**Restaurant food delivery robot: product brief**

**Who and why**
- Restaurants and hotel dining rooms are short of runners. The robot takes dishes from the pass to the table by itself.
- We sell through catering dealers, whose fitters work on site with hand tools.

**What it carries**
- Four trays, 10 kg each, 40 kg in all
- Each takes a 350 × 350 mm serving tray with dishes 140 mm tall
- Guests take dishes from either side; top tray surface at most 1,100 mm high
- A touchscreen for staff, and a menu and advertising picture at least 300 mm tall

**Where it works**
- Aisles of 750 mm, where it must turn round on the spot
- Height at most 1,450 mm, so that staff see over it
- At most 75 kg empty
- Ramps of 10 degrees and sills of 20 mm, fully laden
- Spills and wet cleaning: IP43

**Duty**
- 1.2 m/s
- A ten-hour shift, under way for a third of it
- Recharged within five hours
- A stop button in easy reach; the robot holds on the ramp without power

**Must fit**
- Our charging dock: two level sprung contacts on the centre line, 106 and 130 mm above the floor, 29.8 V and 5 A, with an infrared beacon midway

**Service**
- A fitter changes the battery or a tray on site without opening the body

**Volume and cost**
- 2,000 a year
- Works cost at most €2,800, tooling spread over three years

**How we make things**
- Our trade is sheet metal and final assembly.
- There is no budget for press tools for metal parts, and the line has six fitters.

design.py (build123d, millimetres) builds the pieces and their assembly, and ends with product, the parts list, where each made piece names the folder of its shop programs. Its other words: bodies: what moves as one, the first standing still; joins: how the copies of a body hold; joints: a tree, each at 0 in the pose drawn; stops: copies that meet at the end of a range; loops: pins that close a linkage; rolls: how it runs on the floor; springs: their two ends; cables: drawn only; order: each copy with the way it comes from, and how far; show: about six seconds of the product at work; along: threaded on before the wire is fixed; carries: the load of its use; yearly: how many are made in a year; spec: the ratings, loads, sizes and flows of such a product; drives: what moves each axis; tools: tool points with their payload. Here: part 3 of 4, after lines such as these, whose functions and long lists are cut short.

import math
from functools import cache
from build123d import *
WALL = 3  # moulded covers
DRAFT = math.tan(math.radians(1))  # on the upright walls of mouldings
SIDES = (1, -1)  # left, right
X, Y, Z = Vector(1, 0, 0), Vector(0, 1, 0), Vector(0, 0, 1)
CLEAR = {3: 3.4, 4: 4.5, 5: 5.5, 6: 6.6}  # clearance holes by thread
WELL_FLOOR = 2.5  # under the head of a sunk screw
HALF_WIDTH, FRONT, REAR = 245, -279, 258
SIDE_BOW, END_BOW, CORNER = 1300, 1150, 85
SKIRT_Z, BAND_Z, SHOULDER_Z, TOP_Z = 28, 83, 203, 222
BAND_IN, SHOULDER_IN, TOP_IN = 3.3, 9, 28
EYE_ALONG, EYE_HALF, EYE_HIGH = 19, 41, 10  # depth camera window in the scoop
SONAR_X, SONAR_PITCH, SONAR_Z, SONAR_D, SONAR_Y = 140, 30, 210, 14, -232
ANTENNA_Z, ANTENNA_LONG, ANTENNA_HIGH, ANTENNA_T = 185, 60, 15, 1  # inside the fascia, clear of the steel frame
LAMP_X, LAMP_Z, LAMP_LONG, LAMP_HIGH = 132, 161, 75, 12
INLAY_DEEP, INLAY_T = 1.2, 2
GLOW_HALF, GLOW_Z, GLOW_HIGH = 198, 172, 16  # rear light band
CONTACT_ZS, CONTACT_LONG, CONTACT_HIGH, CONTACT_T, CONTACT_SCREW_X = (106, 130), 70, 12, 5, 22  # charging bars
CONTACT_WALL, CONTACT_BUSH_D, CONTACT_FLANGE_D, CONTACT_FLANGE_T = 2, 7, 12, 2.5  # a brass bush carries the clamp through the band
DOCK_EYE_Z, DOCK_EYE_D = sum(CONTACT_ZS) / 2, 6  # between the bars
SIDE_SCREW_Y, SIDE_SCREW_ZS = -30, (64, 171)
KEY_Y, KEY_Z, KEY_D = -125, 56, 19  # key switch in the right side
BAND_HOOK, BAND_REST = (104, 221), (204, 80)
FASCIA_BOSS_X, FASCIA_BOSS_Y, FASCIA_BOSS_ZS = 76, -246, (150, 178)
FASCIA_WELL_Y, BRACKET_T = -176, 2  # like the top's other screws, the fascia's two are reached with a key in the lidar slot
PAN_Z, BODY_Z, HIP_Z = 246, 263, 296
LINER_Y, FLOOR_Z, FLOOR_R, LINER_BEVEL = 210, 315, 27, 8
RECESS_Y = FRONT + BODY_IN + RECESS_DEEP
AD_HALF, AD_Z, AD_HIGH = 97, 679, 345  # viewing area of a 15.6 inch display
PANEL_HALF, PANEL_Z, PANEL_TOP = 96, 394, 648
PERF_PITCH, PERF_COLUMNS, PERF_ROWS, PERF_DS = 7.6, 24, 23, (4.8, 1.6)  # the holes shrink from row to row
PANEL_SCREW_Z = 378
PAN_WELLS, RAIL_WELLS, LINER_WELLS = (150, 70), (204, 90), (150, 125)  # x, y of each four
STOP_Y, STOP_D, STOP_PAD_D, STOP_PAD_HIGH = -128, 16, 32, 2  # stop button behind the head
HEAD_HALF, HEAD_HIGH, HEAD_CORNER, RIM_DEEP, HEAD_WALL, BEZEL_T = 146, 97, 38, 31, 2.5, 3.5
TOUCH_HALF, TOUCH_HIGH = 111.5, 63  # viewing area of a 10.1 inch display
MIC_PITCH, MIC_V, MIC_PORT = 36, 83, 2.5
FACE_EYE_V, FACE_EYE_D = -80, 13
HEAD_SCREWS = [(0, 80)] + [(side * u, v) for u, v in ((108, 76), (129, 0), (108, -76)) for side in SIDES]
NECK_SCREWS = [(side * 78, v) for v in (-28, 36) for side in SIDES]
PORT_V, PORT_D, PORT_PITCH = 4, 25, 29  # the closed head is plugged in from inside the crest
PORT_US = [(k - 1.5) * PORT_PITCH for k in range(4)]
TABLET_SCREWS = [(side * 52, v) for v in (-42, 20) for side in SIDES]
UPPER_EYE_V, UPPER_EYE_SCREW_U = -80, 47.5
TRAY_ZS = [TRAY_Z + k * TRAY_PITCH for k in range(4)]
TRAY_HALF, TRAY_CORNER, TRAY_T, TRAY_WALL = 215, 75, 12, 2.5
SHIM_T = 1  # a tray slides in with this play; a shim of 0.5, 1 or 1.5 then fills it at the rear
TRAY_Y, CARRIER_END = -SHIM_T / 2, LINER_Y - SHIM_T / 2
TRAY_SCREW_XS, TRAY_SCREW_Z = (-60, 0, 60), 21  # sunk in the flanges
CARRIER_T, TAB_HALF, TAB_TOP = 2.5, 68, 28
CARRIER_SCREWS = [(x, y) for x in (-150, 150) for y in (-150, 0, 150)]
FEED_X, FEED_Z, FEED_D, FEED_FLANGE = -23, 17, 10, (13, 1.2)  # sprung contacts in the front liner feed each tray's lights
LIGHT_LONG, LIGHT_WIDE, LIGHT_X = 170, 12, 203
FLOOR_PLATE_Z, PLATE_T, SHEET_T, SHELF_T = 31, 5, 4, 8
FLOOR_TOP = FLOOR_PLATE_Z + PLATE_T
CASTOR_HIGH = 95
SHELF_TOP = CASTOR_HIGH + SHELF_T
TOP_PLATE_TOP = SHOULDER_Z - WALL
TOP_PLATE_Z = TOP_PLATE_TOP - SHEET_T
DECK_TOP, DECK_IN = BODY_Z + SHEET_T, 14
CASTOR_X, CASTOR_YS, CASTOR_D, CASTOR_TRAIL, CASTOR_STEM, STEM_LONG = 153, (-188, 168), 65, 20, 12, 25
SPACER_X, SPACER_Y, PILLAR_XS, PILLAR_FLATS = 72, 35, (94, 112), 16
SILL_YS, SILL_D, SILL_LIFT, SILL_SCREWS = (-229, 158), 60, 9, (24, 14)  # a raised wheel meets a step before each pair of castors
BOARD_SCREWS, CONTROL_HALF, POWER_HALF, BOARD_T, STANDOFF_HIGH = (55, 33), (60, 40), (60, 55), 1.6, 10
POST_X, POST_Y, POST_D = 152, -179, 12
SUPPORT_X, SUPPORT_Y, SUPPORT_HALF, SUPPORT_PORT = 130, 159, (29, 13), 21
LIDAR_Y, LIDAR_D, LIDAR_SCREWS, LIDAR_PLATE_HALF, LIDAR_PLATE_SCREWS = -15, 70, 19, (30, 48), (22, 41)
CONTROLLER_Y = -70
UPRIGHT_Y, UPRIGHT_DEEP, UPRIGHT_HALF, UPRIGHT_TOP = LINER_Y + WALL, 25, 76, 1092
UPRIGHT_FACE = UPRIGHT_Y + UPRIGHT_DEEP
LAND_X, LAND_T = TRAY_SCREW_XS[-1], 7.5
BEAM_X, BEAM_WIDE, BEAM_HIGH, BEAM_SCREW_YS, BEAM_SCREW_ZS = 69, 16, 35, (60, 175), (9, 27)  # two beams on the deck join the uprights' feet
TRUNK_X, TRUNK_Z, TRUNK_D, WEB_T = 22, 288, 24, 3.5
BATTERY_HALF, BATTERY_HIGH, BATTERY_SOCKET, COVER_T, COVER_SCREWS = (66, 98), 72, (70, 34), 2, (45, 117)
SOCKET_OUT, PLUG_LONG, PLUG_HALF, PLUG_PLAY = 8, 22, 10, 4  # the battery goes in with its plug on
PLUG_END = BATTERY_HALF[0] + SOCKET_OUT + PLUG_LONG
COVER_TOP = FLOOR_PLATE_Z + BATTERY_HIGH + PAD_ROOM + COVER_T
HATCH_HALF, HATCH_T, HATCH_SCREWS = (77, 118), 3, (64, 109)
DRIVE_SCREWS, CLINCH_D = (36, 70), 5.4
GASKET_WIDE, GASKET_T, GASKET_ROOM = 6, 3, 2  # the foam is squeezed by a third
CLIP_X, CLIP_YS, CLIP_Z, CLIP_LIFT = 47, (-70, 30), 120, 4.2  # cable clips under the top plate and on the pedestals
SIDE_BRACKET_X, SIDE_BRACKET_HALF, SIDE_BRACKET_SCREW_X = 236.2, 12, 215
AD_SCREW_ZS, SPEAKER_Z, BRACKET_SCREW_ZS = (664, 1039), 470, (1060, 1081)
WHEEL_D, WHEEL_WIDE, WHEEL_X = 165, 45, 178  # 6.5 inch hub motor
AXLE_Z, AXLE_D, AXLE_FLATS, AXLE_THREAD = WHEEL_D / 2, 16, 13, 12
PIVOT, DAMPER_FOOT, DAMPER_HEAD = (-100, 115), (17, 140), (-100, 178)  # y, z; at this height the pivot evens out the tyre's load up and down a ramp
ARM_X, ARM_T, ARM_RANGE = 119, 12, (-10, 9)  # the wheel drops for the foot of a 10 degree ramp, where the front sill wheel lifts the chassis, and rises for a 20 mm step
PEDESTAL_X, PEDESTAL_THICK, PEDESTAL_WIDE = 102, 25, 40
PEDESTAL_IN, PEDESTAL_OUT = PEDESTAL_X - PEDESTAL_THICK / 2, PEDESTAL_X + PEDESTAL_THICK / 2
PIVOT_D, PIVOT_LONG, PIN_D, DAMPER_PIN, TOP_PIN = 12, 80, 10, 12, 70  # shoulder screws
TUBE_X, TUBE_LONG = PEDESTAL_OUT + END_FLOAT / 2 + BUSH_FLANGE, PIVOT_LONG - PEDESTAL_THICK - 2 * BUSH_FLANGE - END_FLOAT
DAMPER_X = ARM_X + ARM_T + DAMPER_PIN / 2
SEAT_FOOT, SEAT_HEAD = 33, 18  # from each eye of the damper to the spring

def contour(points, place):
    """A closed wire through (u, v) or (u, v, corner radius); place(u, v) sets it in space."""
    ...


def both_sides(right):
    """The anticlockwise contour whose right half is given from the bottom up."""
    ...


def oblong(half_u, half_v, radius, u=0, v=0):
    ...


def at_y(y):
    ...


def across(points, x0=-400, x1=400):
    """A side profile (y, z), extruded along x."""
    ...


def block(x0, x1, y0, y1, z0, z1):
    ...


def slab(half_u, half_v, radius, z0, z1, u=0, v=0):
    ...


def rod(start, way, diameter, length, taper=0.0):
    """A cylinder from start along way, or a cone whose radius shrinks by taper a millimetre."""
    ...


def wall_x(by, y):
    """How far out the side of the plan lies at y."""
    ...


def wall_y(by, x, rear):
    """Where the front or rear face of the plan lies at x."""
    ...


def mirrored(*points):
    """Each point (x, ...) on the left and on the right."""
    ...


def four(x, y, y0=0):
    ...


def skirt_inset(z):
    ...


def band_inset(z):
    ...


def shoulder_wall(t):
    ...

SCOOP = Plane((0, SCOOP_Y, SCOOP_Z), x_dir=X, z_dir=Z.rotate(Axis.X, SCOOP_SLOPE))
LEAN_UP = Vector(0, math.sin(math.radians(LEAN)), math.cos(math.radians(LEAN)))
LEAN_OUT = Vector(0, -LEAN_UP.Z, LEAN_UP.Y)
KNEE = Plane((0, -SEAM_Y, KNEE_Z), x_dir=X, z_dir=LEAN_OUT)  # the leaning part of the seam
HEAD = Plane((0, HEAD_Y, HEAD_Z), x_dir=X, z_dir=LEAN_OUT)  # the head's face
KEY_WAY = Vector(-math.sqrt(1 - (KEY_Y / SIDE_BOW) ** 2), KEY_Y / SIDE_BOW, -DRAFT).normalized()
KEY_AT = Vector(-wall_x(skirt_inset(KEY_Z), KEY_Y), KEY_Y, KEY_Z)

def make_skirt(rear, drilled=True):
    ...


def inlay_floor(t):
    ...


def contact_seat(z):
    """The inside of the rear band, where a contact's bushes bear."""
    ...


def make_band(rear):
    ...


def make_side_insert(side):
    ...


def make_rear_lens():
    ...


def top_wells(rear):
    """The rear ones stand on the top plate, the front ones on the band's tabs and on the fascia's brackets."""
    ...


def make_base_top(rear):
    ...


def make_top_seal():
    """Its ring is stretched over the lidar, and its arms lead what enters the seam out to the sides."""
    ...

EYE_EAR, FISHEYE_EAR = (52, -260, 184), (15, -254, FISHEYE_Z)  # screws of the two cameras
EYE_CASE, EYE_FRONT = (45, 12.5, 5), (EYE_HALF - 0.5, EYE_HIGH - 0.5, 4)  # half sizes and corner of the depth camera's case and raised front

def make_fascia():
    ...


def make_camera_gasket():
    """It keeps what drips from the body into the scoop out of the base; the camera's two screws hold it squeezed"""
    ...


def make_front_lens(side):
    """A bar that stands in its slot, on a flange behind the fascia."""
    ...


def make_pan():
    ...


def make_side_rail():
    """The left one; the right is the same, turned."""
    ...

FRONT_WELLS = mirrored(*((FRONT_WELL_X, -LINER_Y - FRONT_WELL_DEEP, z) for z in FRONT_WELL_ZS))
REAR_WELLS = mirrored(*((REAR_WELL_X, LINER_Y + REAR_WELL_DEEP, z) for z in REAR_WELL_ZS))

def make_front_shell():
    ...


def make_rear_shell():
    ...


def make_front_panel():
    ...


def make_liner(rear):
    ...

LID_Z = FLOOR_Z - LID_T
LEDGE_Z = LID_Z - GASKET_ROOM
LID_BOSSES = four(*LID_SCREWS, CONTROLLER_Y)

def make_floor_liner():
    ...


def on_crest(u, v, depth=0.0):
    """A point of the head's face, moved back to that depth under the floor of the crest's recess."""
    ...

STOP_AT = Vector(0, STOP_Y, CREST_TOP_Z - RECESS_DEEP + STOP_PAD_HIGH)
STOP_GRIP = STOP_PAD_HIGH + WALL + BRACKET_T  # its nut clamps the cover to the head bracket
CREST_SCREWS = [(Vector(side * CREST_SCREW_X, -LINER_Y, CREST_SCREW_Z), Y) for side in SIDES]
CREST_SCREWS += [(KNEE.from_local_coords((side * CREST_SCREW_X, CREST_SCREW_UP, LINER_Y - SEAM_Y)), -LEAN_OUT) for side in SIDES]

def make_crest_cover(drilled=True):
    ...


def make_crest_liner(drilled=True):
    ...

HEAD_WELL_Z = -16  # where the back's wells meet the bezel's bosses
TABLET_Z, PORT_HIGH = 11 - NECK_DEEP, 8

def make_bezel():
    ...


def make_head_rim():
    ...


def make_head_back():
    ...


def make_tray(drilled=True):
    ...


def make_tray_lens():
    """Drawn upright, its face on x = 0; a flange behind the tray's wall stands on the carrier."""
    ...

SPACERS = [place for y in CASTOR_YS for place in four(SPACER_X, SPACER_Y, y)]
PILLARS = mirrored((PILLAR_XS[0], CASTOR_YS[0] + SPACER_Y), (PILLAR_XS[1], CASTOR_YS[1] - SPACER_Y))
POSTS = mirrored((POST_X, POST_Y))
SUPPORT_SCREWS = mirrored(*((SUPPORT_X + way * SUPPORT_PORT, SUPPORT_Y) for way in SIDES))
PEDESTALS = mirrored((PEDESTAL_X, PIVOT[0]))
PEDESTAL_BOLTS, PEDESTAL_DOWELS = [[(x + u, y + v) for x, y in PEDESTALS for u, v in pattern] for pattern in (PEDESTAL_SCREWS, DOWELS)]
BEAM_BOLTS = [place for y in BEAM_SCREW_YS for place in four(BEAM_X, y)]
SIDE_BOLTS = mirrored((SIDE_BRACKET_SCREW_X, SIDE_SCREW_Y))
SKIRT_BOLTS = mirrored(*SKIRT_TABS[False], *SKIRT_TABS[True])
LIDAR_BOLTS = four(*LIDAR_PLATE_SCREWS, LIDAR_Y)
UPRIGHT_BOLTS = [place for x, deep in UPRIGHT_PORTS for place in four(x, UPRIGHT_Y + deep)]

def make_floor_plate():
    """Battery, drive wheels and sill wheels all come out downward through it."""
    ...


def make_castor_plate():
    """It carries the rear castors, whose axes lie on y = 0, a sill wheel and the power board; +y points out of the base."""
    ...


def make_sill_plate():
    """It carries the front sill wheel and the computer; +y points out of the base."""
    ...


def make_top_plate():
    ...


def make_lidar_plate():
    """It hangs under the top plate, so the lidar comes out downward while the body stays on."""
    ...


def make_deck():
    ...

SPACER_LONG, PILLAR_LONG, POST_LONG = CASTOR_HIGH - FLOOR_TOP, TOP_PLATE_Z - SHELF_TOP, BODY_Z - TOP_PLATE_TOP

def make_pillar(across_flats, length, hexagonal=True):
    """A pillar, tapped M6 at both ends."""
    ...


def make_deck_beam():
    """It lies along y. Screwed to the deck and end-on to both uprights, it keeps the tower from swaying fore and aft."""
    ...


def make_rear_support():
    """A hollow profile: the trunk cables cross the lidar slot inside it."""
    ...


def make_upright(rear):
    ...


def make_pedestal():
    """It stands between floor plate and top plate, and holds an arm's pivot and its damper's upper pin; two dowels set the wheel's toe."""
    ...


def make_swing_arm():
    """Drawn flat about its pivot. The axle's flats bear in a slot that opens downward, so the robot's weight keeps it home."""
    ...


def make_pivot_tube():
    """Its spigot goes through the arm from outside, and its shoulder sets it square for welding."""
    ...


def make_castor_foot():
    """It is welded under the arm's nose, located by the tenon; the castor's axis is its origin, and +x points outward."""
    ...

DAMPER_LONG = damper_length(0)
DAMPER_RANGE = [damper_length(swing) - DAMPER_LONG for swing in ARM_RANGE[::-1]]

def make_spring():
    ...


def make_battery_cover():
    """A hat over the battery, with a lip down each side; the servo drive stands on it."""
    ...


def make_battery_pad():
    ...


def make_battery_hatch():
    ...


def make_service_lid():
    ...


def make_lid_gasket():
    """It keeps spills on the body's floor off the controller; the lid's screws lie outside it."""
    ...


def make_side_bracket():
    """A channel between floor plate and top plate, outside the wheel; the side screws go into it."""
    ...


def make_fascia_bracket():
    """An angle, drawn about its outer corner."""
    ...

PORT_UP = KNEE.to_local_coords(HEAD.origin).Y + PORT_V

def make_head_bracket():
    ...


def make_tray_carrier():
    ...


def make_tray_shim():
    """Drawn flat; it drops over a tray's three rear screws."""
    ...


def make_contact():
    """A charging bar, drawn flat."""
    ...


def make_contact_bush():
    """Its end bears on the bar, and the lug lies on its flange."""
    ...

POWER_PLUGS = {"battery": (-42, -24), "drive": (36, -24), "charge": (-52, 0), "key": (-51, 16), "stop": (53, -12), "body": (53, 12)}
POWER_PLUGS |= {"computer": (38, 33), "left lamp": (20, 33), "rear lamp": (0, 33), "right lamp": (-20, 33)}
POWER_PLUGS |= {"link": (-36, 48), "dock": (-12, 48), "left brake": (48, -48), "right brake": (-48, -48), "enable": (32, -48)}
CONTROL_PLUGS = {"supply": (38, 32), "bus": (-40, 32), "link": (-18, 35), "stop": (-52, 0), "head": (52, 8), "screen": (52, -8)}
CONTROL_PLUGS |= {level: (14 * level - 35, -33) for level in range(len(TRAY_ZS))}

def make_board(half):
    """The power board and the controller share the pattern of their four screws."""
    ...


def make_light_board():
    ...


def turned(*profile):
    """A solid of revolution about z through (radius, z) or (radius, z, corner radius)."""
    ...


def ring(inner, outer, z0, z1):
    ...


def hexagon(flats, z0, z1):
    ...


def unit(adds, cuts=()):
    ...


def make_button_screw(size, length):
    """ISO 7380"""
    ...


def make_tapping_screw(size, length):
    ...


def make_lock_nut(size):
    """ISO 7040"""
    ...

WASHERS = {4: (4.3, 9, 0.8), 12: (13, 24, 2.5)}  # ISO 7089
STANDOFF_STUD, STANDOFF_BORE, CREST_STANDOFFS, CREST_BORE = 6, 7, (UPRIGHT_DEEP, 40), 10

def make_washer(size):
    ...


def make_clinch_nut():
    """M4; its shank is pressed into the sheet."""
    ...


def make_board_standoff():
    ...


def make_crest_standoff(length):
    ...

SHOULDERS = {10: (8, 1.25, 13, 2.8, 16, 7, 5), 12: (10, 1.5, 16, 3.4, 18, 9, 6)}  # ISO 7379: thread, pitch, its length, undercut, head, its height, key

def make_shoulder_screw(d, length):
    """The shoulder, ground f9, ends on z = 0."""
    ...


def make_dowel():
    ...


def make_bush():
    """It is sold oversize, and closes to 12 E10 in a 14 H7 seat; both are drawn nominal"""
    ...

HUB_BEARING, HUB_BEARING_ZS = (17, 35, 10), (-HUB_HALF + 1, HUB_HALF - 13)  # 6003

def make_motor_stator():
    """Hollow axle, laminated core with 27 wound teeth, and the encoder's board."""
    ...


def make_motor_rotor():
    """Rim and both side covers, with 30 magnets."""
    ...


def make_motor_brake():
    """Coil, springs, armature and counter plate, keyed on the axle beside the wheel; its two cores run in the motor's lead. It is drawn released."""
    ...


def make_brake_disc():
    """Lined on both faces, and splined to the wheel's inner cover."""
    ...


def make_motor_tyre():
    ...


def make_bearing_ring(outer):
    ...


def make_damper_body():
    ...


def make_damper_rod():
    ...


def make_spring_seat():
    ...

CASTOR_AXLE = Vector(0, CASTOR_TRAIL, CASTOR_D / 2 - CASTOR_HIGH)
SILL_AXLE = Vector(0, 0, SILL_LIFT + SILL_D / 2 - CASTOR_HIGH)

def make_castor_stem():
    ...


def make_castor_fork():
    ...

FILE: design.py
def make_castor_wheels():
    """Two wheels on one axle, about z."""
    right = [(5, 10.3), (14, 10.3), (14, 11), (CASTOR_D / 2, 11, 4), (CASTOR_D / 2, 31, 4), (24, 31), (22, 29.5), (10, 29.5), (9, 31), (0, 31)]
    return unit([turned(*[(p[0], -p[1], *p[2:]) for p in reversed(right)], *right)])


def make_sill_fork():
    legs = [across([(-20, -1), (-9, SILL_AXLE.Z - 9, 8), (9, SILL_AXLE.Z - 9, 8), (20, -1)], side * 13, side * 15.5) for side in SIDES]
    return unit([slab(31, 21, 4, -2.5, 0), *legs], [rod((x, y, 1), -Z, CLEAR[5], 5) for x, y in four(*SILL_SCREWS)] + [rod(SILL_AXLE - X * 20, X, 8.1, 40)])


def make_sill_wheel():
    right = [(SILL_D / 2, 12, 4), (9, 12), (9, 12.7), (4, 12.7), (4, 16), (0, 16)]
    return unit([turned(*[(p[0], -p[1], *p[2:]) for p in reversed(right)], *right)])


def make_battery():
    """Drawn with its angled plug on the socket; the leads leave upward."""
    plug = across(oblong(PLUG_HALF, PLUG_HALF, 4, *BATTERY_SOCKET), -PLUG_END, PLUG_LONG - PLUG_END)
    return unit([slab(*BATTERY_HALF, 8, 0, BATTERY_HIGH), rod((-BATTERY_HALF[0] + 1, *BATTERY_SOCKET), -X, 16, SOCKET_OUT + 2), plug])


def make_dock_receiver():
    """Its board seats behind the rear band, and its lens stands in the band's hole."""
    return unit([slab(7, 5, 1, -1.6, 0), slab(3, 2, 0, -5, -1), turned((0, 0), (DOCK_EYE_D / 2, 0), (DOCK_EYE_D / 2, WALL + 1, 2), (0, WALL + 1))])


FEED_DEEP, FEED_PAD_DEEP = 12, 5.5


def make_tray_contact():
    """Its face lies on z = 0; the two domed pins are drawn pressed in flush."""
    flange, thick = FEED_FLANGE
    pins = [turned((0, -1), (1, -1), (1, 0, 0.8), (0, 0)).moved(Pos(0, v)) for v in (-2.5, 2.5)]
    return unit([turned((0, -FEED_DEEP), (FEED_D / 2, -FEED_DEEP), (FEED_D / 2, -thick), (flange / 2, -thick), (flange / 2, -0.2), (0, -0.2)), *pins])


def make_tray_pad():
    """Two flat lands on z = 0, flush with the carrier's tab; its flange lies behind the tab."""
    flange, thick = FEED_FLANGE
    return unit([rod((0, 0, 0), -Z, FEED_D, FEED_PAD_DEEP), rod((0, 0, -CARRIER_T), -Z, flange, thick)], [slab(FEED_D, 0.4, 0, -0.3, 0)])


def make_panel_mesh():
    """Drawn in place behind the perforation."""
    half, top = PANEL_HALF - 3.5, PANEL_Z + 8 + PERF_ROWS * PERF_PITCH
    return unit([Solid.extrude(Face(contour(both_sides([(half, PANEL_Z + 3.5, 7), (half, top, 7)]), at_y(RECESS_Y + WALL + 0.5))), Y * 0.3)])


def make_servo_drive():
    """Finned case on a foot plate, with a row of sockets on each side."""
    fins = [slab(1, 58, 0, 22, 31, u) for u in range(-36, 37, 8)]
    sockets = [block(side * 46, side * 53, y - 13, y + 13, 5, 18) for side in SIDES for y in (-32, 0, 32)]
    return unit([slab(48, 76, 3, 0, 2), slab(47, 62, 3, 2, 22), *fins, *sockets], [rod((x, y, 0), Z, CLEAR[4], 3) for x, y in four(*DRIVE_SCREWS)])


JACK_D, JACK_X, JACK_LONG, JACK_Z = 6.35, 56, 9, 15  # an SMA antenna jack on each side of the computer


def make_computer():
    fins = [slab(1, 36, 0, 26, 34, u) for u in range(-42, 43, 7)]
    sockets = [block(x - 6, x + 6, 38, 42, 8, 18) for x in (-36, -18, 0, 18, 36)] + [block(x - 5, x + 5, -41, -38, 12, 20) for x in (-30, -10, 10, 30)]
    jacks = [rod((side * JACK_X, 0, JACK_Z), X * -side, JACK_D, JACK_LONG) for side in SIDES]
    return unit([slab(60, 39, 3, 0, 2), slab(48, 39, 3, 2, 26), *fins, *sockets, *jacks], [rod((x, y, 0), Z, CLEAR[3], 3) for x, y in four(*BOARD_SCREWS)])


def make_lidar():
    shape = turned((0, 0), (LIDAR_D / 2, 0), (LIDAR_D / 2, 24), (LIDAR_D / 2 - 2, 25), (LIDAR_D / 2 - 4, 43, 3), (0, 43))
    return unit([shape], [rod((x, y, 0), Z, 3, 8) for x, y in four(LIDAR_SCREWS, LIDAR_SCREWS)] + [slab(6, 4, 1, 0, 4)])


def make_nose_camera():
    """Drawn in place behind the scoop."""
    x, y, z = EYE_EAR
    case = unit([slab(*EYE_CASE, -23, -WALL - GASKET_ROOM, v=EYE_ALONG), slab(*EYE_FRONT, -WALL - GASKET_ROOM, -2, v=EYE_ALONG)], [rod((u, EYE_ALONG, -2.6), Z, 9, 1) for u in (-27, 0, 27)])
    ears = [block(side * 40, side * (x + 5), y, y + 2, z - 5, z + 12) for side in SIDES]
    return unit([case.moved(SCOOP.location), *ears], [rod((side * x, y - 1, z), Y, CLEAR[3], 4) for side in SIDES])


def make_fisheye():
    """z points forward from its board."""
    return unit([slab(19, 11, 2, -1.6, 0), turned((0, 0), (7, 0), (7, 18, 6.5), (0, 18)), slab(5, 3, 0, -5, -1)], [rod((x, 0, 1), -Z, CLEAR[3], 4) for x in (-FISHEYE_EAR[0], FISHEYE_EAR[0])])


def make_sonar():
    cans = [turned((0, 0), (SONAR_D / 2, 0), (SONAR_D / 2, 14), (SONAR_D / 2 - 1.2, 14), (SONAR_D / 2 - 1.2, 13), (0, 13)).moved(Pos(way * SONAR_PITCH / 2, 0)) for way in SIDES]
    return unit([slab(23, 7.2, 2, -1.6, 0), slab(4, 3, 0, -6, -1, u=-14), *cans], [rod((0, -2, 1), -Z, CLEAR[3], 4)])


def make_front_strip():
    """Drawn at the middle of the fascia; it is turned about the bow's centre to each lens."""
    return unit([block(-22, 22, -290, -240, LAMP_Z - 4, LAMP_Z + 4) & shoulder_wall(WALL + 1.3)], [shoulder_wall(WALL + 2.8)])

def make_antenna():
    """Drawn at the middle of the fascia; it is turned about the bow's centre to its place over each lens."""
    foil = block(-ANTENNA_LONG / 2, ANTENNA_LONG / 2, -290, -240, ANTENNA_Z - ANTENNA_HIGH / 2, ANTENNA_Z + ANTENNA_HIGH / 2)
    return unit([foil & shoulder_wall(WALL)], [shoulder_wall(WALL + ANTENNA_T)])


def make_rear_strip():
    return unit([block(-143, 143, 220, 270, GLOW_Z - 6, GLOW_Z + 6) & inlay_floor(WALL)], [inlay_floor(WALL + 1.5)])


def make_ad_screen():
    """Drawn lying on its back, about the middle of its viewing area."""
    deep = -RECESS_Y - UPRIGHT_FACE
    ears = mirrored(*((LAND_X, z - AD_Z - AD_HIGH / 2) for z in AD_SCREW_ZS))
    adds = [slab(AD_HALF + 6, AD_HIGH / 2 + 6, 2, 0, deep - WALL - 0.2), slab(AD_HALF, AD_HIGH / 2, 0, 1, deep), slab(14, 8, 0, -6, 1, v=60)]
    return unit(adds + [slab(9, 10, 3, 0, 2, u, v - math.copysign(3, v)) for u, v in ears], [rod((u, v, 0), Z, CLEAR[4], 3) for u, v in ears])


def make_speaker():
    cone = turned((0, 19), (0, 15), (6, 14), (17, 18), (19, 18), (19, 19))
    return unit([slab(50, 23, 5, 0, 18), slab(LAND_X + 7, 8, 4, 0, 2)], [rod((x, 0, 0), Z, CLEAR[4], 3) for x in (-LAND_X, LAND_X)] + [cone.moved(Pos(x, 0)) for x in (-24, 24)])


def make_touchscreen():
    return unit([slab(TOUCH_HALF + 5, TOUCH_HIGH + 6, 2, -BEZEL_T - 6, -BEZEL_T), slab(14, 4, 0, -BEZEL_T - 9, -BEZEL_T - 1, v=-30)])


def make_microphone():
    """z = 0 seats behind its port."""
    return unit([turned((0, -3), (3, -3), (3, 0), (1, 0), (1, -0.6), (0, -0.6))])


def make_face_camera():
    """Its board seats behind the bezel, and its lens stands in the bezel's hole."""
    lens = turned((0, 0), (FACE_EYE_D / 2, 0), (FACE_EYE_D / 2, BEZEL_T - 0.3), (FACE_EYE_D / 2 - 1, BEZEL_T - 0.3), (3, BEZEL_T - 1.8), (0, BEZEL_T - 1.2))
    return unit([slab(14, 8.5, 2, -1.6, 0), slab(3, 4, 0, -5, -1, u=-9), lens])


def make_tablet_board():
    middle = (TABLET_SCREWS[0][1] + TABLET_SCREWS[-1][1]) / 2
    sockets = [slab(5, 4, 0, 1, 8, v=middle + 31)] + [slab(7, 3, 0, 1, 6, u, middle - 31) for u in (-20, 0, 20)] + [slab(8, 5, 0, -PORT_HIGH, 1, u, PORT_V) for u in PORT_US]
    return unit([slab(58, 37, 3, 0, BOARD_T, v=middle), slab(20, 16, 1, 1, 9, v=middle), *sockets], [rod((u, v, 0), Z, CLEAR[3], 3) for u, v in TABLET_SCREWS])


def make_upper_camera():
    """z = 0 seats on the head's back; it looks along -y, down past the column."""
    case = across(oblong(13, 10, 3, v=-10), -62, 62) & slab(62, 13, 6, -30, 0)
    lenses = [rod((u, -12.4, -11), -Y, 9, 1) for u in (-40, -14, 40)]
    return unit([case], [rod((side * UPPER_EYE_SCREW_U, 0, 0), -Z, 4, 10) for side in SIDES] + lenses + [slab(4.5, 2, 1, -4, 0)])


def make_stop_body():
    """16 mm panel hole; z = 0 is the panel's face."""
    shape = turned((0, -22), (7, -22), (7, -11), (STOP_D / 2, -11), (STOP_D / 2, 0), (12, 0), (12, 7, 1.5), (6.6, 7), (6.6, -3), (0, -3))
    return unit([shape] + [slab(1.4, 0.3, 0, -25, -21, u, v) for u, v in four(3.5, 3.5)])


def make_stop_head():
    return unit([turned((0, 1), (6.5, 1), (6.5, 12), (14, 12, 1.5), (14, 27, 4), (0, 28))])


def make_panel_nut(size, flats):
    return unit([hexagon(flats, 0, 3.5)], [rod((0, 0, 0), Z, size, 4)])


def make_key_switch():
    shape = turned((0, -24), (8, -24), (8, -13), (KEY_D / 2, -13), (KEY_D / 2, 0), (11.5, 0), (10.5, 3), (6.05, 3), (6.05, -12), (0, -12))
    return unit([shape] + [slab(1.4, 0.3, 0, -29, -23, v=v) for v in (-4, 4)])


def make_key_barrel():
    return unit([rod((0, 0, -12), Z, 12, 15)], [slab(0.9, 3.5, 0, -8, 3)])


def make_grommet():
    """Its flange seats on z = 0, and its lip springs out behind the web."""
    neck = TRUNK_D / 2
    bore = neck - 1.2
    return unit([turned((bore, -WEB_T - 2), (neck - 0.5, -WEB_T - 2), (neck + 0.8, -WEB_T), (neck, -WEB_T), (neck, 0), (neck + 2, 0), (neck + 2, 1.5, 0.8), (bore, 1.5, 1))])


def make_cable_clip():
    """Its adhesive foot lies on z = 0; the cables run along y under its finger."""
    finger = Solid.extrude(Face(contour([(-11.5, 1), (-10, 1), (-10, 7.2, 1), (9, 7.2), (11.5, 3), (12.5, 3.6), (9.8, 8.4), (-11.5, 8.4, 2)], at_y(-5))), Y * 10)
    return unit([slab(12.5, 9.5, 2, 0, 1.2), finger])


def make_cable_lug():
    return unit([ring(4.3, 8, 0, 0.8), block(3, 9, -1.8, 1.8, 0, 0.8), rod((8, 0, 2.4), X, 4.4, 10)])


# ---------------------------------------------------------------- where everything goes


def seat(at, out=Z, x_dir=None):
    """The place of a piece whose z axis points along out."""
    out = Vector(out)
    return Plane(at, x_dir=x_dir or (Y if abs(out.X) > 0.9 else X), z_dir=out).location


def down_at(z, places):
    """Screws driven downward, their heads on z."""
    return [seat((x, y, z)) for x, y in places]


def up_at(z, places):
    return [seat((x, y, z), -Z) for x, y in places]


def on_upright(proud, *heights):
    return [seat((x, -UPRIGHT_FACE - proud, z), -Y) for x, z in mirrored(*((LAND_X, z) for z in heights))]


def in_head(z, places, out=1):
    return [HEAD.location * seat((u, v, z), Z * out) for u, v in places]


SHELVES = [Location((0, y, CASTOR_HIGH), (0, 0, turn)) for y, turn in zip(CASTOR_YS, (180, 0))]
CASTORS = [Vector(x, y, CASTOR_HIGH) for x, y in mirrored(*((CASTOR_X, y) for y in CASTOR_YS))]
SILLS = [Vector(0, y, CASTOR_HIGH) for y in SILL_YS]
HUBS = [seat((side * WHEEL_X, 0, AXLE_Z), X * side) for side in SIDES]
DAMPER_WAY = (Vector(0, *DAMPER_FOOT) - Vector(0, *DAMPER_HEAD)).normalized()
DAMPERS = [seat((side * DAMPER_X, *DAMPER_HEAD), -DAMPER_WAY, X * side) for side in SIDES]
COMPUTER, POWER_BOARD = [Location((0, y, SHELF_TOP + STANDOFF_HIGH)) for y in CASTOR_YS]
CONTROLLER = Location((0, CONTROLLER_Y, DECK_TOP + STANDOFF_HIGH))
CLIPS = up_at(TOP_PLATE_Z, mirrored(*((CLIP_X, y) for y in CLIP_YS))) + [seat((x, y + PEDESTAL_WIDE / 2, CLIP_Z), Y) for x, y in PEDESTALS]
TRAYS = [Location((0, TRAY_Y, z)) for z in TRAY_ZS]
DOCK_EYE = Vector(0, wall_y(band_inset(DOCK_EYE_Z + 5) + WALL, 7, True), DOCK_EYE_Z)
CREST_FEET = [(at - out * (WALL + CREST_STANDOFFS[k // 2]), out) for k, (at, out) in enumerate(CREST_SCREWS)]
KEY = seat(KEY_AT, KEY_WAY, Z.cross(KEY_WAY))
BOW_CENTRE = Location((0, FRONT + END_BOW, 0))
LAMP_TURN = math.degrees(math.asin((LAMP_X - 8) / (END_BOW - SHOULDER_IN)))
LAMPS = [BOW_CENTRE * Rot(0, 0, side * LAMP_TURN) * BOW_CENTRE.inverse() for side in SIDES]
MICROPHONES = [((k - 1.5) * MIC_PITCH, MIC_V) for k in range(4)]
TRAY_LEAN = math.degrees(math.atan(DRAFT))
SIDE_SEATS = [wall_x(by, abs(SIDE_SCREW_Y) - 3) for by in (skirt_inset(SIDE_SCREW_ZS[0] + 2), band_inset(SIDE_SCREW_ZS[1] - 1) + INLAY_DEEP - INLAY_T)]

# Screws by size, and within each size by what they fasten. Machine screws have a nylon locking patch that isn't drawn
FIXINGS = {
    "Screw M6x16": {
        "pedestals": up_at(FLOOR_PLATE_Z, PEDESTAL_BOLTS),
        "spacers": up_at(FLOOR_PLATE_Z, SPACERS),
        "front pillars": up_at(CASTOR_HIGH, PILLARS[:2]),
        "rear pillars": up_at(CASTOR_HIGH, PILLARS[2:]),
        "shelves": down_at(SHELF_TOP, SPACERS),
        "posts": up_at(TOP_PLATE_Z, POSTS + SUPPORT_SCREWS),
        "top plate": down_at(TOP_PLATE_TOP, PILLARS + PEDESTAL_BOLTS),
        "beams": up_at(BODY_Z, BEAM_BOLTS),
        "uprights": up_at(BODY_Z, UPRIGHT_BOLTS),
        "deck": down_at(DECK_TOP, POSTS + SUPPORT_SCREWS),
    },
    "Screw M6x35": {f"beam ends {way}": [seat((side * BEAM_X, way * UPRIGHT_FACE, DECK_TOP + z), Y * way) for side in SIDES for z in BEAM_SCREW_ZS] for way in SIDES},
    "Screw M5x16": {f"tray {k} {way}": [seat((x, TRAY_Y + way * (CARRIER_END - CARRIER_T), z + TRAY_SCREW_Z), Y * -way) for x in TRAY_SCREW_XS] for k, z in enumerate(TRAY_ZS) for way in SIDES},
    "Screw M5x10": {
        "head bracket": on_upright(BRACKET_T, *BRACKET_SCREW_ZS),
        **{f"sill {n}": up_at(CASTOR_HIGH - 2.5, four(*SILL_SCREWS, y)) for n, y in enumerate(SILL_YS, 1)},
    },
    "Screw M4x14": {f"skirt side {side}": [seat((side * SIDE_SEATS[0], SIDE_SCREW_Y, SIDE_SCREW_ZS[0]), X * side)] for side in SIDES},
    "Screw M4x10": {
        **{f"band side {side}": [seat((side * SIDE_SEATS[1], SIDE_SCREW_Y, SIDE_SCREW_ZS[1]), X * side)] for side in SIDES},
        "side feet": up_at(FLOOR_PLATE_Z, SIDE_BOLTS),
        "base top": [seat((x, y, z + WELL_FLOOR)) for x, y, z in top_wells(False) + top_wells(True)],
        "contacts": [seat((side * CONTACT_SCREW_X, contact_seat(z) - CONTACT_FLANGE_T - WASHERS[4][2], z), -Y) for z in CONTACT_ZS for side in SIDES],
        "screen": on_upright(2, *AD_SCREW_ZS),
        "speaker": on_upright(2, SPEAKER_Z),
        "panel": on_upright(WELL_FLOOR, PANEL_SCREW_Z),
        "upper camera": in_head(-RIM_DEEP, mirrored((UPPER_EYE_SCREW_U, UPPER_EYE_V))),
        "crest low": [seat(*place) for place in CREST_SCREWS[:2]],
        "crest high": [seat(*place) for place in CREST_SCREWS[2:]],
    },
    "Screw M4x8": {
        "hatch": up_at(FLOOR_PLATE_Z - HATCH_T, four(*HATCH_SCREWS)),
        "side heads": down_at(TOP_PLATE_TOP, SIDE_BOLTS),
        "skirt": up_at(SKIRT_Z, SKIRT_BOLTS),
        "rear band": up_at(TOP_PLATE_Z - WALL, mirrored(BAND_HOOK)),
        "pan": up_at(BODY_Z - WELL_FLOOR, four(*PAN_WELLS)),
        "rails": down_at(DECK_TOP + WELL_FLOOR, four(*RAIL_WELLS)),
        "floor liner": down_at(DECK_TOP + WELL_FLOOR, four(*LINER_WELLS)),
        "short standoffs": [seat(at - out * BRACKET_T, -out) for at, out in CREST_FEET[:2]],
        "long standoffs": [seat(at - out * BRACKET_T, -out) for at, out in CREST_FEET[2:]],
    },
    "Screw M4x6": {
        "battery cover": down_at(FLOOR_TOP + COVER_T, four(*COVER_SCREWS)),
        "drive": down_at(COVER_TOP + 2, four(*DRIVE_SCREWS)),
        "lidar plate": up_at(TOP_PLATE_Z - BRACKET_T, LIDAR_BOLTS),
    },
    "Screw M3x6": {
        "lidar": up_at(TOP_PLATE_Z - BRACKET_T, four(LIDAR_SCREWS, LIDAR_SCREWS, LIDAR_Y)),
        "computer": [COMPUTER * place for place in down_at(2, four(*BOARD_SCREWS))],
        "power board": [POWER_BOARD * place for place in down_at(BOARD_T, four(*BOARD_SCREWS))],
        "controller": [CONTROLLER * place for place in down_at(BOARD_T, four(*BOARD_SCREWS))],
    },
    "Tapping screw 3.5x16": {
        "fascia": [seat((x, FASCIA_BOSS_Y + BRACKET_T, z), Y) for x, z in mirrored(*((FASCIA_BOSS_X, z) for z in FASCIA_BOSS_ZS))],
        "neck": [seat(on_crest(u, v, WALL + BRACKET_T), -LEAN_OUT) for u, v in NECK_SCREWS],
        "front liner": [seat(Vector(foot) + Y * WELL_FLOOR, Y) for foot in FRONT_WELLS],
        "rear liner": [seat(Vector(foot) - Y * WELL_FLOOR, -Y) for foot in REAR_WELLS],
    },
    "Tapping screw 2.9x9.5": {
        "sensors": [seat((x, y + thick, z), Y) for x, y, z, thick in mirrored((*EYE_EAR, 2), (*FISHEYE_EAR, 1.6), (SONAR_X, SONAR_Y, SONAR_Z - 2, 1.6))],
        "lid": down_at(FLOOR_Z, LID_BOSSES),
        "tablet": in_head(TABLET_Z + BOARD_T, TABLET_SCREWS),
        "head": in_head(HEAD_WELL_Z - WELL_FLOOR, HEAD_SCREWS, -1),
        **{f"carrier {k}": [tray * place for place in up_at(0, CARRIER_SCREWS)] for k, tray in enumerate(TRAYS)},
    },
}


def screws(name):
    """Every copy of that screw, in place."""
    size, length = name.rpartition(" ")[2].lstrip("M").split("x")
    screw = make_tapping_screw(float(size), float(length)) if name.startswith("Tapping") else make_button_screw(int(size), int(length))
    return [place * screw for places in FIXINGS[name].values() for place in places]


def copies(piece, places):
    return [place * piece for place in places]


if __name__ == "__main__":
    assembly = Compound(children=[
        Location((0, 0, FLOOR_PLATE_Z)) * make_floor_plate(),  # Floor plate-1
        *copies(make_pedestal(), down_at(FLOOR_TOP, PEDESTALS)),  # Pedestal
        *copies(make_dowel(), down_at(FLOOR_PLATE_Z, PEDESTAL_DOWELS)),  # Dowel
        *copies(make_swing_arm(), [seat((x, *PIVOT), X) for x in (ARM_X, -ARM_X - ARM_T)]),  # Swing arm
        *copies(make_pivot_tube(), [seat((side * TUBE_X, *PIVOT), X * side) for side in SIDES]),  # Pivot tube
        *copies(make_castor_foot(), [seat(at, Z, X * side) for at, side in zip(CASTORS, SIDES)]),  # Castor foot
        *copies(make_bush(), [seat((side * (TUBE_X + TUBE_LONG / 2) + way * TUBE_LONG / 2, *PIVOT), X * way) for side in SIDES for way in SIDES]),  # Pivot bush
        *copies(make_shoulder_screw(PIVOT_D, PIVOT_LONG), [seat((side * PEDESTAL_IN, *PIVOT), X * side) for side in SIDES]),  # Pivot pin
        *copies(make_lock_nut(10), [seat((side * PEDESTAL_IN, *PIVOT), X * -side) for side in SIDES]),  # Lock nut M10
        *copies(make_shoulder_screw(PIN_D, TOP_PIN), [seat((side * PEDESTAL_IN, *DAMPER_HEAD), X * side) for side in SIDES]),  # Upper damper pin
        *copies(make_lock_nut(8), [seat((side * PEDESTAL_IN, *DAMPER_HEAD), X * -side) for side in SIDES]),  # Lock nut M8
        *copies(make_shoulder_screw(PIN_D, DAMPER_PIN), [seat((side * (ARM_X + ARM_T), *DAMPER_FOOT), X * side) for side in SIDES]),  # Damper pin
        *copies(make_damper_body(), DAMPERS),  # Damper body
        *copies(make_damper_rod(), DAMPERS),  # Damper rod
        *copies(make_spring_seat(), DAMPERS),  # Spring seat
        *copies(make_spring(), [place * Pos(0, 0, SEAT_FOOT - DAMPER_LONG) for place in DAMPERS]),  # Spring
        *copies(make_motor_stator(), HUBS),  # Motor stator
        *copies(make_motor_rotor(), HUBS),  # Motor rotor
        *copies(make_motor_tyre(), HUBS),  # Motor tyre
        *copies(make_motor_brake(), HUBS),  # Motor brake
        *copies(make_brake_disc(), HUBS),  # Motor brake disc
        *copies(make_bearing_ring(False), [hub * Pos(0, 0, z) for hub in HUBS for z in HUB_BEARING_ZS]),  # Motor bearing inner ring
        *copies(make_bearing_ring(True), [hub * Pos(0, 0, z) for hub in HUBS for z in HUB_BEARING_ZS]),  # Motor bearing outer ring
        *copies(make_washer(12), [seat((side * ARM_X, 0, AXLE_Z), X * -side) for side in SIDES]),  # Axle washer
        *copies(make_lock_nut(12), [seat((side * (ARM_X - WASHERS[12][2]), 0, AXLE_Z), X * -side) for side in SIDES] + [Location(at + Z * SHELF_T) for at in CASTORS]),  # Lock nut M12
        Location((0, 0, FLOOR_PLATE_Z - HATCH_T)) * make_battery_hatch(),  # Battery hatch-1
        Location((0, 0, FLOOR_PLATE_Z)) * make_battery(),  # Battery-1
        Location((0, 0, FLOOR_PLATE_Z + BATTERY_HIGH)) * make_battery_pad(),  # Battery pad-1
        Location((0, 0, FLOOR_TOP)) * make_battery_cover(),  # Battery cover-1
        *copies(make_clinch_nut(), up_at(COVER_TOP - COVER_T, four(*DRIVE_SCREWS))),  # Clinch nut
        Location((0, 0, COVER_TOP)) * make_servo_drive(),  # Servo drive-1
        *copies(make_pillar(PILLAR_FLATS, SPACER_LONG), down_at(FLOOR_TOP, SPACERS)),  # Spacer
        SHELVES[0] * make_sill_plate(),  # Sill plate-1
        SHELVES[1] * make_castor_plate(),  # Castor plate-1
        *copies(make_castor_stem(), map(Location, CASTORS)),  # Castor stem
        *copies(make_castor_fork(), map(Location, CASTORS)),  # Castor fork
        *copies(make_castor_wheels(), [seat(at + CASTOR_AXLE, X) for at in CASTORS]),  # Castor wheels
        *copies(make_sill_fork(), map(Location, SILLS)),  # Sill fork
        *copies(make_sill_wheel(), [seat(at + SILL_AXLE, X) for at in SILLS]),  # Sill wheel
        *copies(make_pillar(PILLAR_FLATS, PILLAR_LONG), down_at(SHELF_TOP, PILLARS)),  # Pillar
        COMPUTER * make_computer(),  # Computer-1
        *copies(make_board_standoff(), [board * place for board in (COMPUTER, POWER_BOARD, CONTROLLER) for place in down_at(-STANDOFF_HIGH, four(*BOARD_SCREWS))]),  # Board standoff
        POWER_BOARD * make_board(POWER_HALF),  # Power board-1
        *copies(make_side_bracket(), [Location((side * SIDE_BRACKET_X, SIDE_SCREW_Y, FLOOR_TOP), (0, 0, 90 - 90 * side)) for side in SIDES]),  # Side bracket
        Location((0, 0, TOP_PLATE_Z)) * make_top_plate(),  # Top plate-1
        *copies(make_cable_clip(), CLIPS),  # Cable clip
        *copies(make_pillar(POST_D, POST_LONG, hexagonal=False), down_at(TOP_PLATE_TOP, POSTS)),  # Front post
        *copies(make_rear_support(), down_at(TOP_PLATE_TOP, mirrored((SUPPORT_X, SUPPORT_Y)))),  # Rear support
        Location((0, LIDAR_Y, TOP_PLATE_Z - BRACKET_T)) * make_lidar_plate(),  # Lidar plate-1
        Location((0, LIDAR_Y, TOP_PLATE_Z)) * make_lidar(),  # Lidar-1
        Location((0, 0, TOP_PLATE_TOP)) * make_top_seal(),  # Top seal-1
        Location() * make_band(False),  # Front band-1
        Location() * make_band(True),  # Rear band-1
        Location() * make_side_insert(1),  # Left insert-1
        Location() * make_side_insert(-1),  # Right insert-1
        Location() * make_rear_lens(),  # Rear lens-1
        Location() * make_rear_strip(),  # Rear LED strip-1
        *copies(make_contact(), [seat((0, contact_seat(z) + CONTACT_WALL, z), Y) for z in CONTACT_ZS]),  # Charging contact
        *copies(make_contact_bush(), [seat((side * CONTACT_SCREW_X, contact_seat(z), z), Y) for z in CONTACT_ZS for side in SIDES]),  # Contact bush
        *copies(make_cable_lug(), [seat((CONTACT_SCREW_X, contact_seat(z) - CONTACT_FLANGE_T, z), -Y, -X) for z in CONTACT_ZS]),  # Cable lug
        *copies(make_washer(4), [seat((-CONTACT_SCREW_X, contact_seat(z) - CONTACT_FLANGE_T, z), -Y) for z in CONTACT_ZS]),  # Contact washer
        seat(DOCK_EYE, Y) * make_dock_receiver(),  # Dock receiver-1
        Location() * make_skirt(False),  # Front skirt-1
        Location() * make_skirt(True),  # Rear skirt-1
        KEY * make_key_switch(),  # Key switch-1
        KEY * make_key_barrel(),  # Key barrel-1
        KEY * seat((0, 0, -WALL - 0.06), -Z) * make_panel_nut(KEY_D, 22),  # Key switch nut-1
        Location() * make_fascia(),  # Fascia-1
        Location() * make_front_lens(1),  # Left lens-1
        Location() * make_front_lens(-1),  # Right lens-1
        *copies(make_front_strip(), LAMPS),  # Front LED strip
        *copies(make_antenna(), LAMPS),  # Antenna
        Location() * make_nose_camera(),  # Nose camera-1
        SCOOP.location * Pos(0, EYE_ALONG, -WALL - GASKET_ROOM) * make_camera_gasket(),  # Camera gasket-1
        seat((0, *FISHEYE_EAR[1:]), -Y) * make_fisheye(),  # Fisheye camera-1
        *copies(make_sonar(), [seat((side * SONAR_X, SONAR_Y, SONAR_Z), -Y) for side in SIDES]),  # Ultrasonic sensor
        *copies(make_fascia_bracket(), down_at(TOP_PLATE_TOP + BRACKET_T, mirrored((FASCIA_BOSS_X, FASCIA_BOSS_Y)))),  # Fascia bracket
        Location() * make_base_top(False),  # Front top-1
        Location() * make_base_top(True),  # Rear top-1
        Location((0, 0, BODY_Z)) * make_deck(),  # Deck-1
        *copies(make_deck_beam(), down_at(DECK_TOP, mirrored((BEAM_X, 0)))),  # Deck beam
        Location() * make_pan(),  # Pan-1
        CONTROLLER * make_board(CONTROL_HALF),  # Controller board-1
        Location((0, -UPRIGHT_Y, DECK_TOP), (0, 0, 180)) * make_upright(False),  # Front upright-1
        Location((0, UPRIGHT_Y, DECK_TOP)) * make_upright(True),  # Rear upright-1
        *copies(make_grommet(), [seat((side * TRUNK_X, -UPRIGHT_Y, TRUNK_Z), Y) for side in SIDES]),  # Grommet
        *copies(make_side_rail(), [Rot(0, 0, turn) for turn in (0, 180)]),  # Side rail
        Location() * make_floor_liner(),  # Floor liner-1
        Location((0, CONTROLLER_Y, LEDGE_Z)) * make_lid_gasket(),  # Lid gasket-1
        Location((0, CONTROLLER_Y, LID_Z)) * make_service_lid(),  # Service lid-1
        seat((0, -UPRIGHT_FACE, AD_Z + AD_HIGH / 2), -Y) * make_ad_screen(),  # Advertising screen-1
        seat((0, -UPRIGHT_FACE, SPEAKER_Z), -Y) * make_speaker(),  # Loudspeaker-1
        Location() * make_front_panel(),  # Front panel-1
        Location() * make_panel_mesh(),  # Panel mesh-1
        Location() * make_front_shell(),  # Front shell-1
        Location() * make_liner(False),  # Front liner-1
        *copies(make_tray_contact(), [seat((FEED_X, -LINER_Y, z + FEED_Z), Y) for z in TRAY_ZS]),  # Tray contact
        Location() * make_rear_shell(),  # Rear shell-1
        Location() * make_liner(True),  # Rear liner-1
        Location() * make_head_bracket(),  # Head bracket-1
        *copies(make_crest_standoff(CREST_STANDOFFS[0]), [seat(*foot) for foot in CREST_FEET[:2]]),  # Short standoff
        *copies(make_crest_standoff(CREST_STANDOFFS[1]), [seat(*foot) for foot in CREST_FEET[2:]]),  # Long standoff
        Location() * make_crest_cover(),  # Crest cover-1
        Location() * make_crest_liner(),  # Crest liner-1
        Location(STOP_AT) * make_stop_body(),  # Stop button body-1
        Location(STOP_AT) * make_stop_head(),  # Stop button head-1
        seat(STOP_AT - Z * STOP_GRIP, -Z) * make_panel_nut(STOP_D, 19),  # Stop button nut-1
        HEAD.location * make_head_back(),  # Head back-1
        HEAD.location * make_head_rim(),  # Head rim-1
        HEAD.location * make_bezel(),  # Bezel-1
        HEAD.location * make_touchscreen(),  # Touchscreen-1
        *copies(make_microphone(), in_head(-BEZEL_T, MICROPHONES)),  # Microphone
        HEAD.location * Pos(0, FACE_EYE_V, -BEZEL_T) * make_face_camera(),  # Face camera-1
        HEAD.location * Pos(0, 0, TABLET_Z) * make_tablet_board(),  # Interface board-1
        HEAD.location * Pos(0, UPPER_EYE_V, -RIM_DEEP - HEAD_WALL) * make_upper_camera(),  # Upper camera-1
        *copies(make_tray(), TRAYS),  # Tray
        *copies(make_tray_carrier(), TRAYS),  # Tray carrier
        *copies(make_tray_pad(), [seat((FEED_X, -LINER_Y, z + FEED_Z), -Y) for z in TRAY_ZS]),  # Tray pad
        *copies(make_tray_shim(), [seat((0, LINER_Y, z), -Y) for z in TRAY_ZS]),  # Tray shim
        *copies(make_tray_lens(), [tray * Rot(0, 0, turn) * Pos(TRAY_HALF, 0, 0) * Rot(0, -TRAY_LEAN, 0) for tray in TRAYS for turn in (0, 180)]),  # Tray lens
        *copies(make_light_board(), [tray * Pos(side * LIGHT_X, 0, CARRIER_T) for tray in TRAYS for side in SIDES]),  # Light board
        *screws("Screw M6x16"),  # Screw M6x16
        *screws("Screw M6x35"),  # Screw M6x35
        *screws("Screw M5x16"),  # Screw M5x16
        *screws("Screw M5x10"),  # Screw M5x10
        *screws("Screw M4x14"),  # Screw M4x14
        *screws("Screw M4x10"),  # Screw M4x10
        *screws("Screw M4x8"),  # Screw M4x8
        *screws("Screw M4x6"),  # Screw M4x6
        *screws("Screw M3x6"),  # Screw M3x6
        *screws("Tapping screw 3.5x16"),  # Tapping screw 3.5x16
        *screws("Tapping screw 2.9x9.5"),  # Tapping screw 2.9x9.5
    ])

# ---------------------------------------------------------------- the product

SILVER, DARK, BLACK, GLOW = "#c9cdd8 paint", "#3a3d47 plastic", "#1b1c20 plastic", "#35e3da plastic"
STEEL, TURNED, PROFILE, BAR = "mild steel S235", "free-cutting steel 11SMnPb30", "aluminium 6063-T6", "aluminium 6061-T6"
HUB_MOTOR = "hub servo motor 6.5 inch, 24 V 250 W, direct drive, 4096-step encoder, Hall sensors, spring-applied brake 12 N m"
BATTERY = "lithium-ion battery pack 25.2 V 18 Ah, IP66, with protection board, thermistor, CAN charge gauge and angled plug"
DAMPER = "oil damper 123 mm between eyes, 20 mm stroke, with spring seats"
CASTOR = "twin-wheel castor 65, M12 stem, ball race, polyurethane treads, 60 kg"
SILL_CASTOR = "fixed castor, polyurethane 60 x 24, plate 62 x 42, 50 kg"
STOP_BUTTON = "emergency stop button 16 mm, 28 mm head, short body, twist release, 2 NC, 5 A"
KEY_SWITCH = "key switch 19 mm, 2 positions, 30 V 5 A"


def made(material, finish, *names):
    return {name: {"folder": name.lower().replace(" ", "_"), "material": material, "finish": finish} for name in names}


def bought(name, material, finish, grams, *threads):
    return {"bought": name, "material": material, "finish": finish, "grams": grams} | ({"threads": list(threads)} if threads else {})


def thread(male, size, pitch, z0, z1, u=0, v=0):
    return {"male": male, "d": size, "pitch": pitch, "from": [u, v, z0], "to": [u, v, z1]}


def crest_standoff(length, grams):
    name = f"hexagon standoff M4 x {length}, female-female, 7 across flats, brass"
    return bought(name, "brass", "brass", grams, thread(False, 4, 0.7, 0, CREST_BORE), thread(False, 4, 0.7, length, length - CREST_BORE))


def shoulder_screw(d, length, grams):
    size, pitch, long, relief = SHOULDERS[d][:4]
    return bought(f"shoulder screw {d} x {length}, M{size}, ISO 7379, 12.9", "alloy steel 12.9", "blackened steel", grams, thread(True, size, pitch, -relief, -long))


def named(piece, *numbers):
    return [f"{piece}-{number}" for number in numbers]


def put(names, way=Z, travel=300):
    return {"put": [names] if isinstance(names, str) else names, "from": list(way), "travel": travel}


def fasten(*uses):
    """A step for each use of screws, driven along their axes."""
    steps = []
    for use in uses:
        piece = next(piece for piece in FIXINGS if use in FIXINGS[piece])
        before = list(FIXINGS[piece])[: list(FIXINGS[piece]).index(use)]
        first, places = 1 + sum(len(FIXINGS[piece][other]) for other in before), FIXINGS[piece][use]
        steps.append(put(named(piece, *range(first, first + len(places))), Plane(places[0]).z_dir, 60))
    return steps


def group(name, *steps):
    return {"group": name, "steps": list(steps)}


def drive_unit(n, side):
    """Arm, front castor and damper of one side are built aside and pinned to their pedestal; the motor goes in from below."""
    motor = [f"Motor {part}-{n}" for part in ("stator", "rotor", "tyre", "brake", "brake disc")] + [f"Motor bearing {which} ring-{k}" for which in ("inner", "outer") for k in (2 * n - 1, 2 * n)]
    return [
        group(f"damper {n}", put([f"Damper body-{n}", f"Damper rod-{n}"]), put(f"Spring-{n}", DAMPER_WAY, 130), put(f"Spring seat-{n}", X * -side, 50)),
        group(
            f"drive unit {n}",
            put(f"Swing arm-{n}"),
            put(f"Castor foot-{n}", -Z, 30),
            put(f"Pivot tube-{n}", X * side, 60),
            put(f"Pivot bush-{2 * n - 1}", X, 30),
            put(f"Pivot bush-{2 * n}", -X, 30),
            *castors(n),
            put(f"@damper {n}", X * side, 80),
            put(f"Damper pin-{n}", X * side, 50),
        ),
        put(f"@drive unit {n}"),
        put([f"Pivot pin-{n}", f"Upper damper pin-{n}"], X * side, 120),
        put([f"Lock nut M10-{n}", f"Lock nut M8-{n}"], X * -side, 30),
        put(f"Cable clip-{n + 4}", Y, 30),
        put(motor, -Z, 200),
        put(f"Axle washer-{n}", X * -side, 40),
        put(f"Lock nut M12-{n}", X * -side, 40),
    ]


def castors(*numbers):
    return [step for n in numbers for step in (put([f"Castor {part}-{n}" for part in ("stem", "fork", "wheels")], -Z, 60), put(f"Lock nut M12-{n + 2}", Z, 40))]


def sill_wheel(n):
    return [put([f"Sill fork-{n}", f"Sill wheel-{n}"], -Z), *fasten(f"sill {n}")]


def tray_steps(k):
    n = k + 1
    return [
        group(f"carrier {n}", put(f"Tray carrier-{n}"), put(named("Light board", 2 * n - 1, 2 * n), Z, 40), put(f"Tray pad-{n}", Y, 30)),
        group(f"tray {n}", put(f"Tray-{n}"), put(named("Tray lens", 2 * n - 1, 2 * n), -Z, 30), put(f"@carrier {n}", -Z, 50), *fasten(f"carrier {k}")),
        {"put": [f"@tray {n}"], "path": [[0, SHIM_T / 2, 0], [500, 0, 0]]},
        *fasten(f"tray {k} -1"),
        put(f"Tray shim-{n}", Z, 40),
        *fasten(f"tray {k} 1"),
    ]


def hinge(name, on, at, axis, **more):
    return {"name": name, "type": "hinge", "on": on, "moves": name, "at": list(at), "axis": list(axis), **more}


UNITS = list(zip((1, 2), SIDES, ("left", "right")))
CASTOR_NAMES = ["front left", "front right", "rear left", "rear right"]

bodies, joints = {"chassis": ["Floor plate-1"]}, []
for n, side, hand in UNITS:
    rings = (2 * n - 1, 2 * n)
    bodies[f"{hand} arm"] = [f"{piece}-{n}" for piece in ("Swing arm", "Pivot tube", "Castor foot", "Castor stem", "Damper pin", "Motor stator", "Motor brake", "Axle washer")]
    bodies[f"{hand} arm"] += named("Lock nut M12", n, n + 2) + named("Pivot bush", *rings) + named("Motor bearing inner ring", *rings)
    bodies[f"{hand} wheel"] = [f"Motor rotor-{n}", f"Motor tyre-{n}", f"Motor brake disc-{n}"] + named("Motor bearing outer ring", *rings)
    bodies[f"{hand} damper"] = [f"Damper body-{n}"]
    bodies[f"{hand} damper rod"] = [f"Damper rod-{n}", f"Spring seat-{n}"]
    joints += [
        hinge(f"{hand} arm", "chassis", (side * (TUBE_X + TUBE_LONG / 2), *PIVOT), X, range=list(ARM_RANGE), holds_by="load"),  # it stands on its tyre and its castor, and the floor moves it
        hinge(f"{hand} wheel", f"{hand} arm", (side * WHEEL_X, 0, AXLE_Z), X),
        hinge(f"{hand} damper", "chassis", (side * DAMPER_X, *DAMPER_HEAD), X),
        {"name": f"{hand} damper rod", "type": "slide", "on": f"{hand} damper", "moves": f"{hand} damper rod", "at": [side * DAMPER_X, *DAMPER_HEAD], "axis": list(DAMPER_WAY), "range": DAMPER_RANGE},
    ]
for n, (name, at, on) in enumerate(zip(CASTOR_NAMES, CASTORS, ("left arm", "right arm", "chassis", "chassis")), 1):
    bodies[f"{name} swivel"], bodies[f"{name} castor"] = [f"Castor fork-{n}"], [f"Castor wheels-{n}"]
    joints += [hinge(f"{name} swivel", on, at, Z), hinge(f"{name} castor", f"{name} swivel", at + CASTOR_AXLE, X)]
for n, (name, at) in enumerate(zip(("front sill wheel", "rear sill wheel"), SILLS), 1):
    bodies[name] = [f"Sill wheel-{n}"]
    joints.append(hinge(name, "chassis", at + SILL_AXLE, X))
bodies |= {"key": ["Key barrel-1"], "stop button": ["Stop button head-1"]}
joints += [
    hinge("key", "chassis", KEY_AT, KEY_WAY, range=[0, 90], holds_by=["Key barrel-1", "Key switch-1"]),
    {"name": "stop button", "type": "slide", "on": "chassis", "moves": "stop button", "at": list(STOP_AT), "axis": [0, 0, -1], "range": [0, 4], "holds_by": ["Stop button head-1", "Stop button body-1"]},  # a twist releases it
]


def lead(d, *corners, finish="black rubber", start="chassis"):
    """A cable along corners, each rounded to a radius of three diameters; start is the body that carries its first bend."""
    points = [Vector(corner) for corner in corners]
    ways = [(b - a).normalized() for a, b in zip(points, points[1:])]
    through = [(points[0], ways[0])]
    for point, a, b in zip(points[1:], ways, ways[1:]):
        run = 3.1 * d * math.tan(math.acos(a.dot(b)) / 2)
        through += [(point - a * run, a), (point + b * run, b)]
    through.append((points[-1], ways[-1]))
    return {"d": d, "finish": finish, "through": [["chassis" if k > 2 else start, list(point), list(way)] for k, (point, way) in enumerate(through)]}


def into(board, place, z, aside=(0, 0)):
    """The last two corners of a cable that drops from height z into a socket."""
    foot = (board * Pos(place[0] + aside[0], place[1] + aside[1], BOARD_T)).position
    return [(foot.X, foot.Y, z), foot]


def to_power(plug, z, aside=(0, 0)):
    return into(POWER_BOARD, POWER_PLUGS[plug], z, aside)


def to_controller(plug, z=300):
    return into(CONTROLLER, CONTROL_PLUGS[plug], z)


def duct(x, low, high, aside=0):
    """Up through a rear support."""
    return [(x, SUPPORT_Y + aside, low), (x, SUPPORT_Y + aside, high)]


def clipped(x):
    """Rearward through two clips under the top plate."""
    return [(x, y + way * 24, TOP_PLATE_Z - CLIP_LIFT) for y, way in zip(CLIP_YS, (-1, 1))]


def column(x, z, y=-229):
    """Forward over the deck and through the front upright's web, into its channel."""
    return [(x, -180, z), (x, y, z)]


def over_beam(side, y):
    """Inward over a deck beam."""
    return [(side * (BEAM_X + way * 22), y, OVER_Z) for way in SIDES]


def crest(x, depth, up, y=-229):
    """From the top of that channel along the leaning crest, so far outside its seam."""
    foot = KNEE.from_local_coords((x, 0, depth))
    return [foot + LEAN_UP * ((y - foot.Y) / LEAN_UP.Y), KNEE.from_local_coords((x, up, depth))]


def on_head(*corners):
    return [HEAD.from_local_coords(corner) for corner in corners]


def neck(x, port, depth, y=-229):
    """Up the crest, and through the neck into a socket on the back of the interface board."""
    return [crest(x, depth, PORT_UP, y)[0], KNEE.from_local_coords((PORT_US[port], PORT_UP, depth)), *on_head((PORT_US[port], PORT_V, TABLET_Z - PORT_HIGH))]


def tray_lead(level):
    """From a tray's contact in the liner down to the controller."""
    z, x, y, low = TRAY_ZS[level] + FEED_Z, FEED_X - 4, -226 - 3 * level, TRUNK_Z + 4.5 - 3 * level
    back, plug = 2.5 - LINER_Y - FEED_DEEP, to_controller(level, 298)
    return lead(2.4, (FEED_X, back, z - FEED_D / 2), (FEED_X, back, z - 16), (x, y, z - 46), (x, y, low), (x, -190, low), (plug[0][0], -140, 298), *plug)
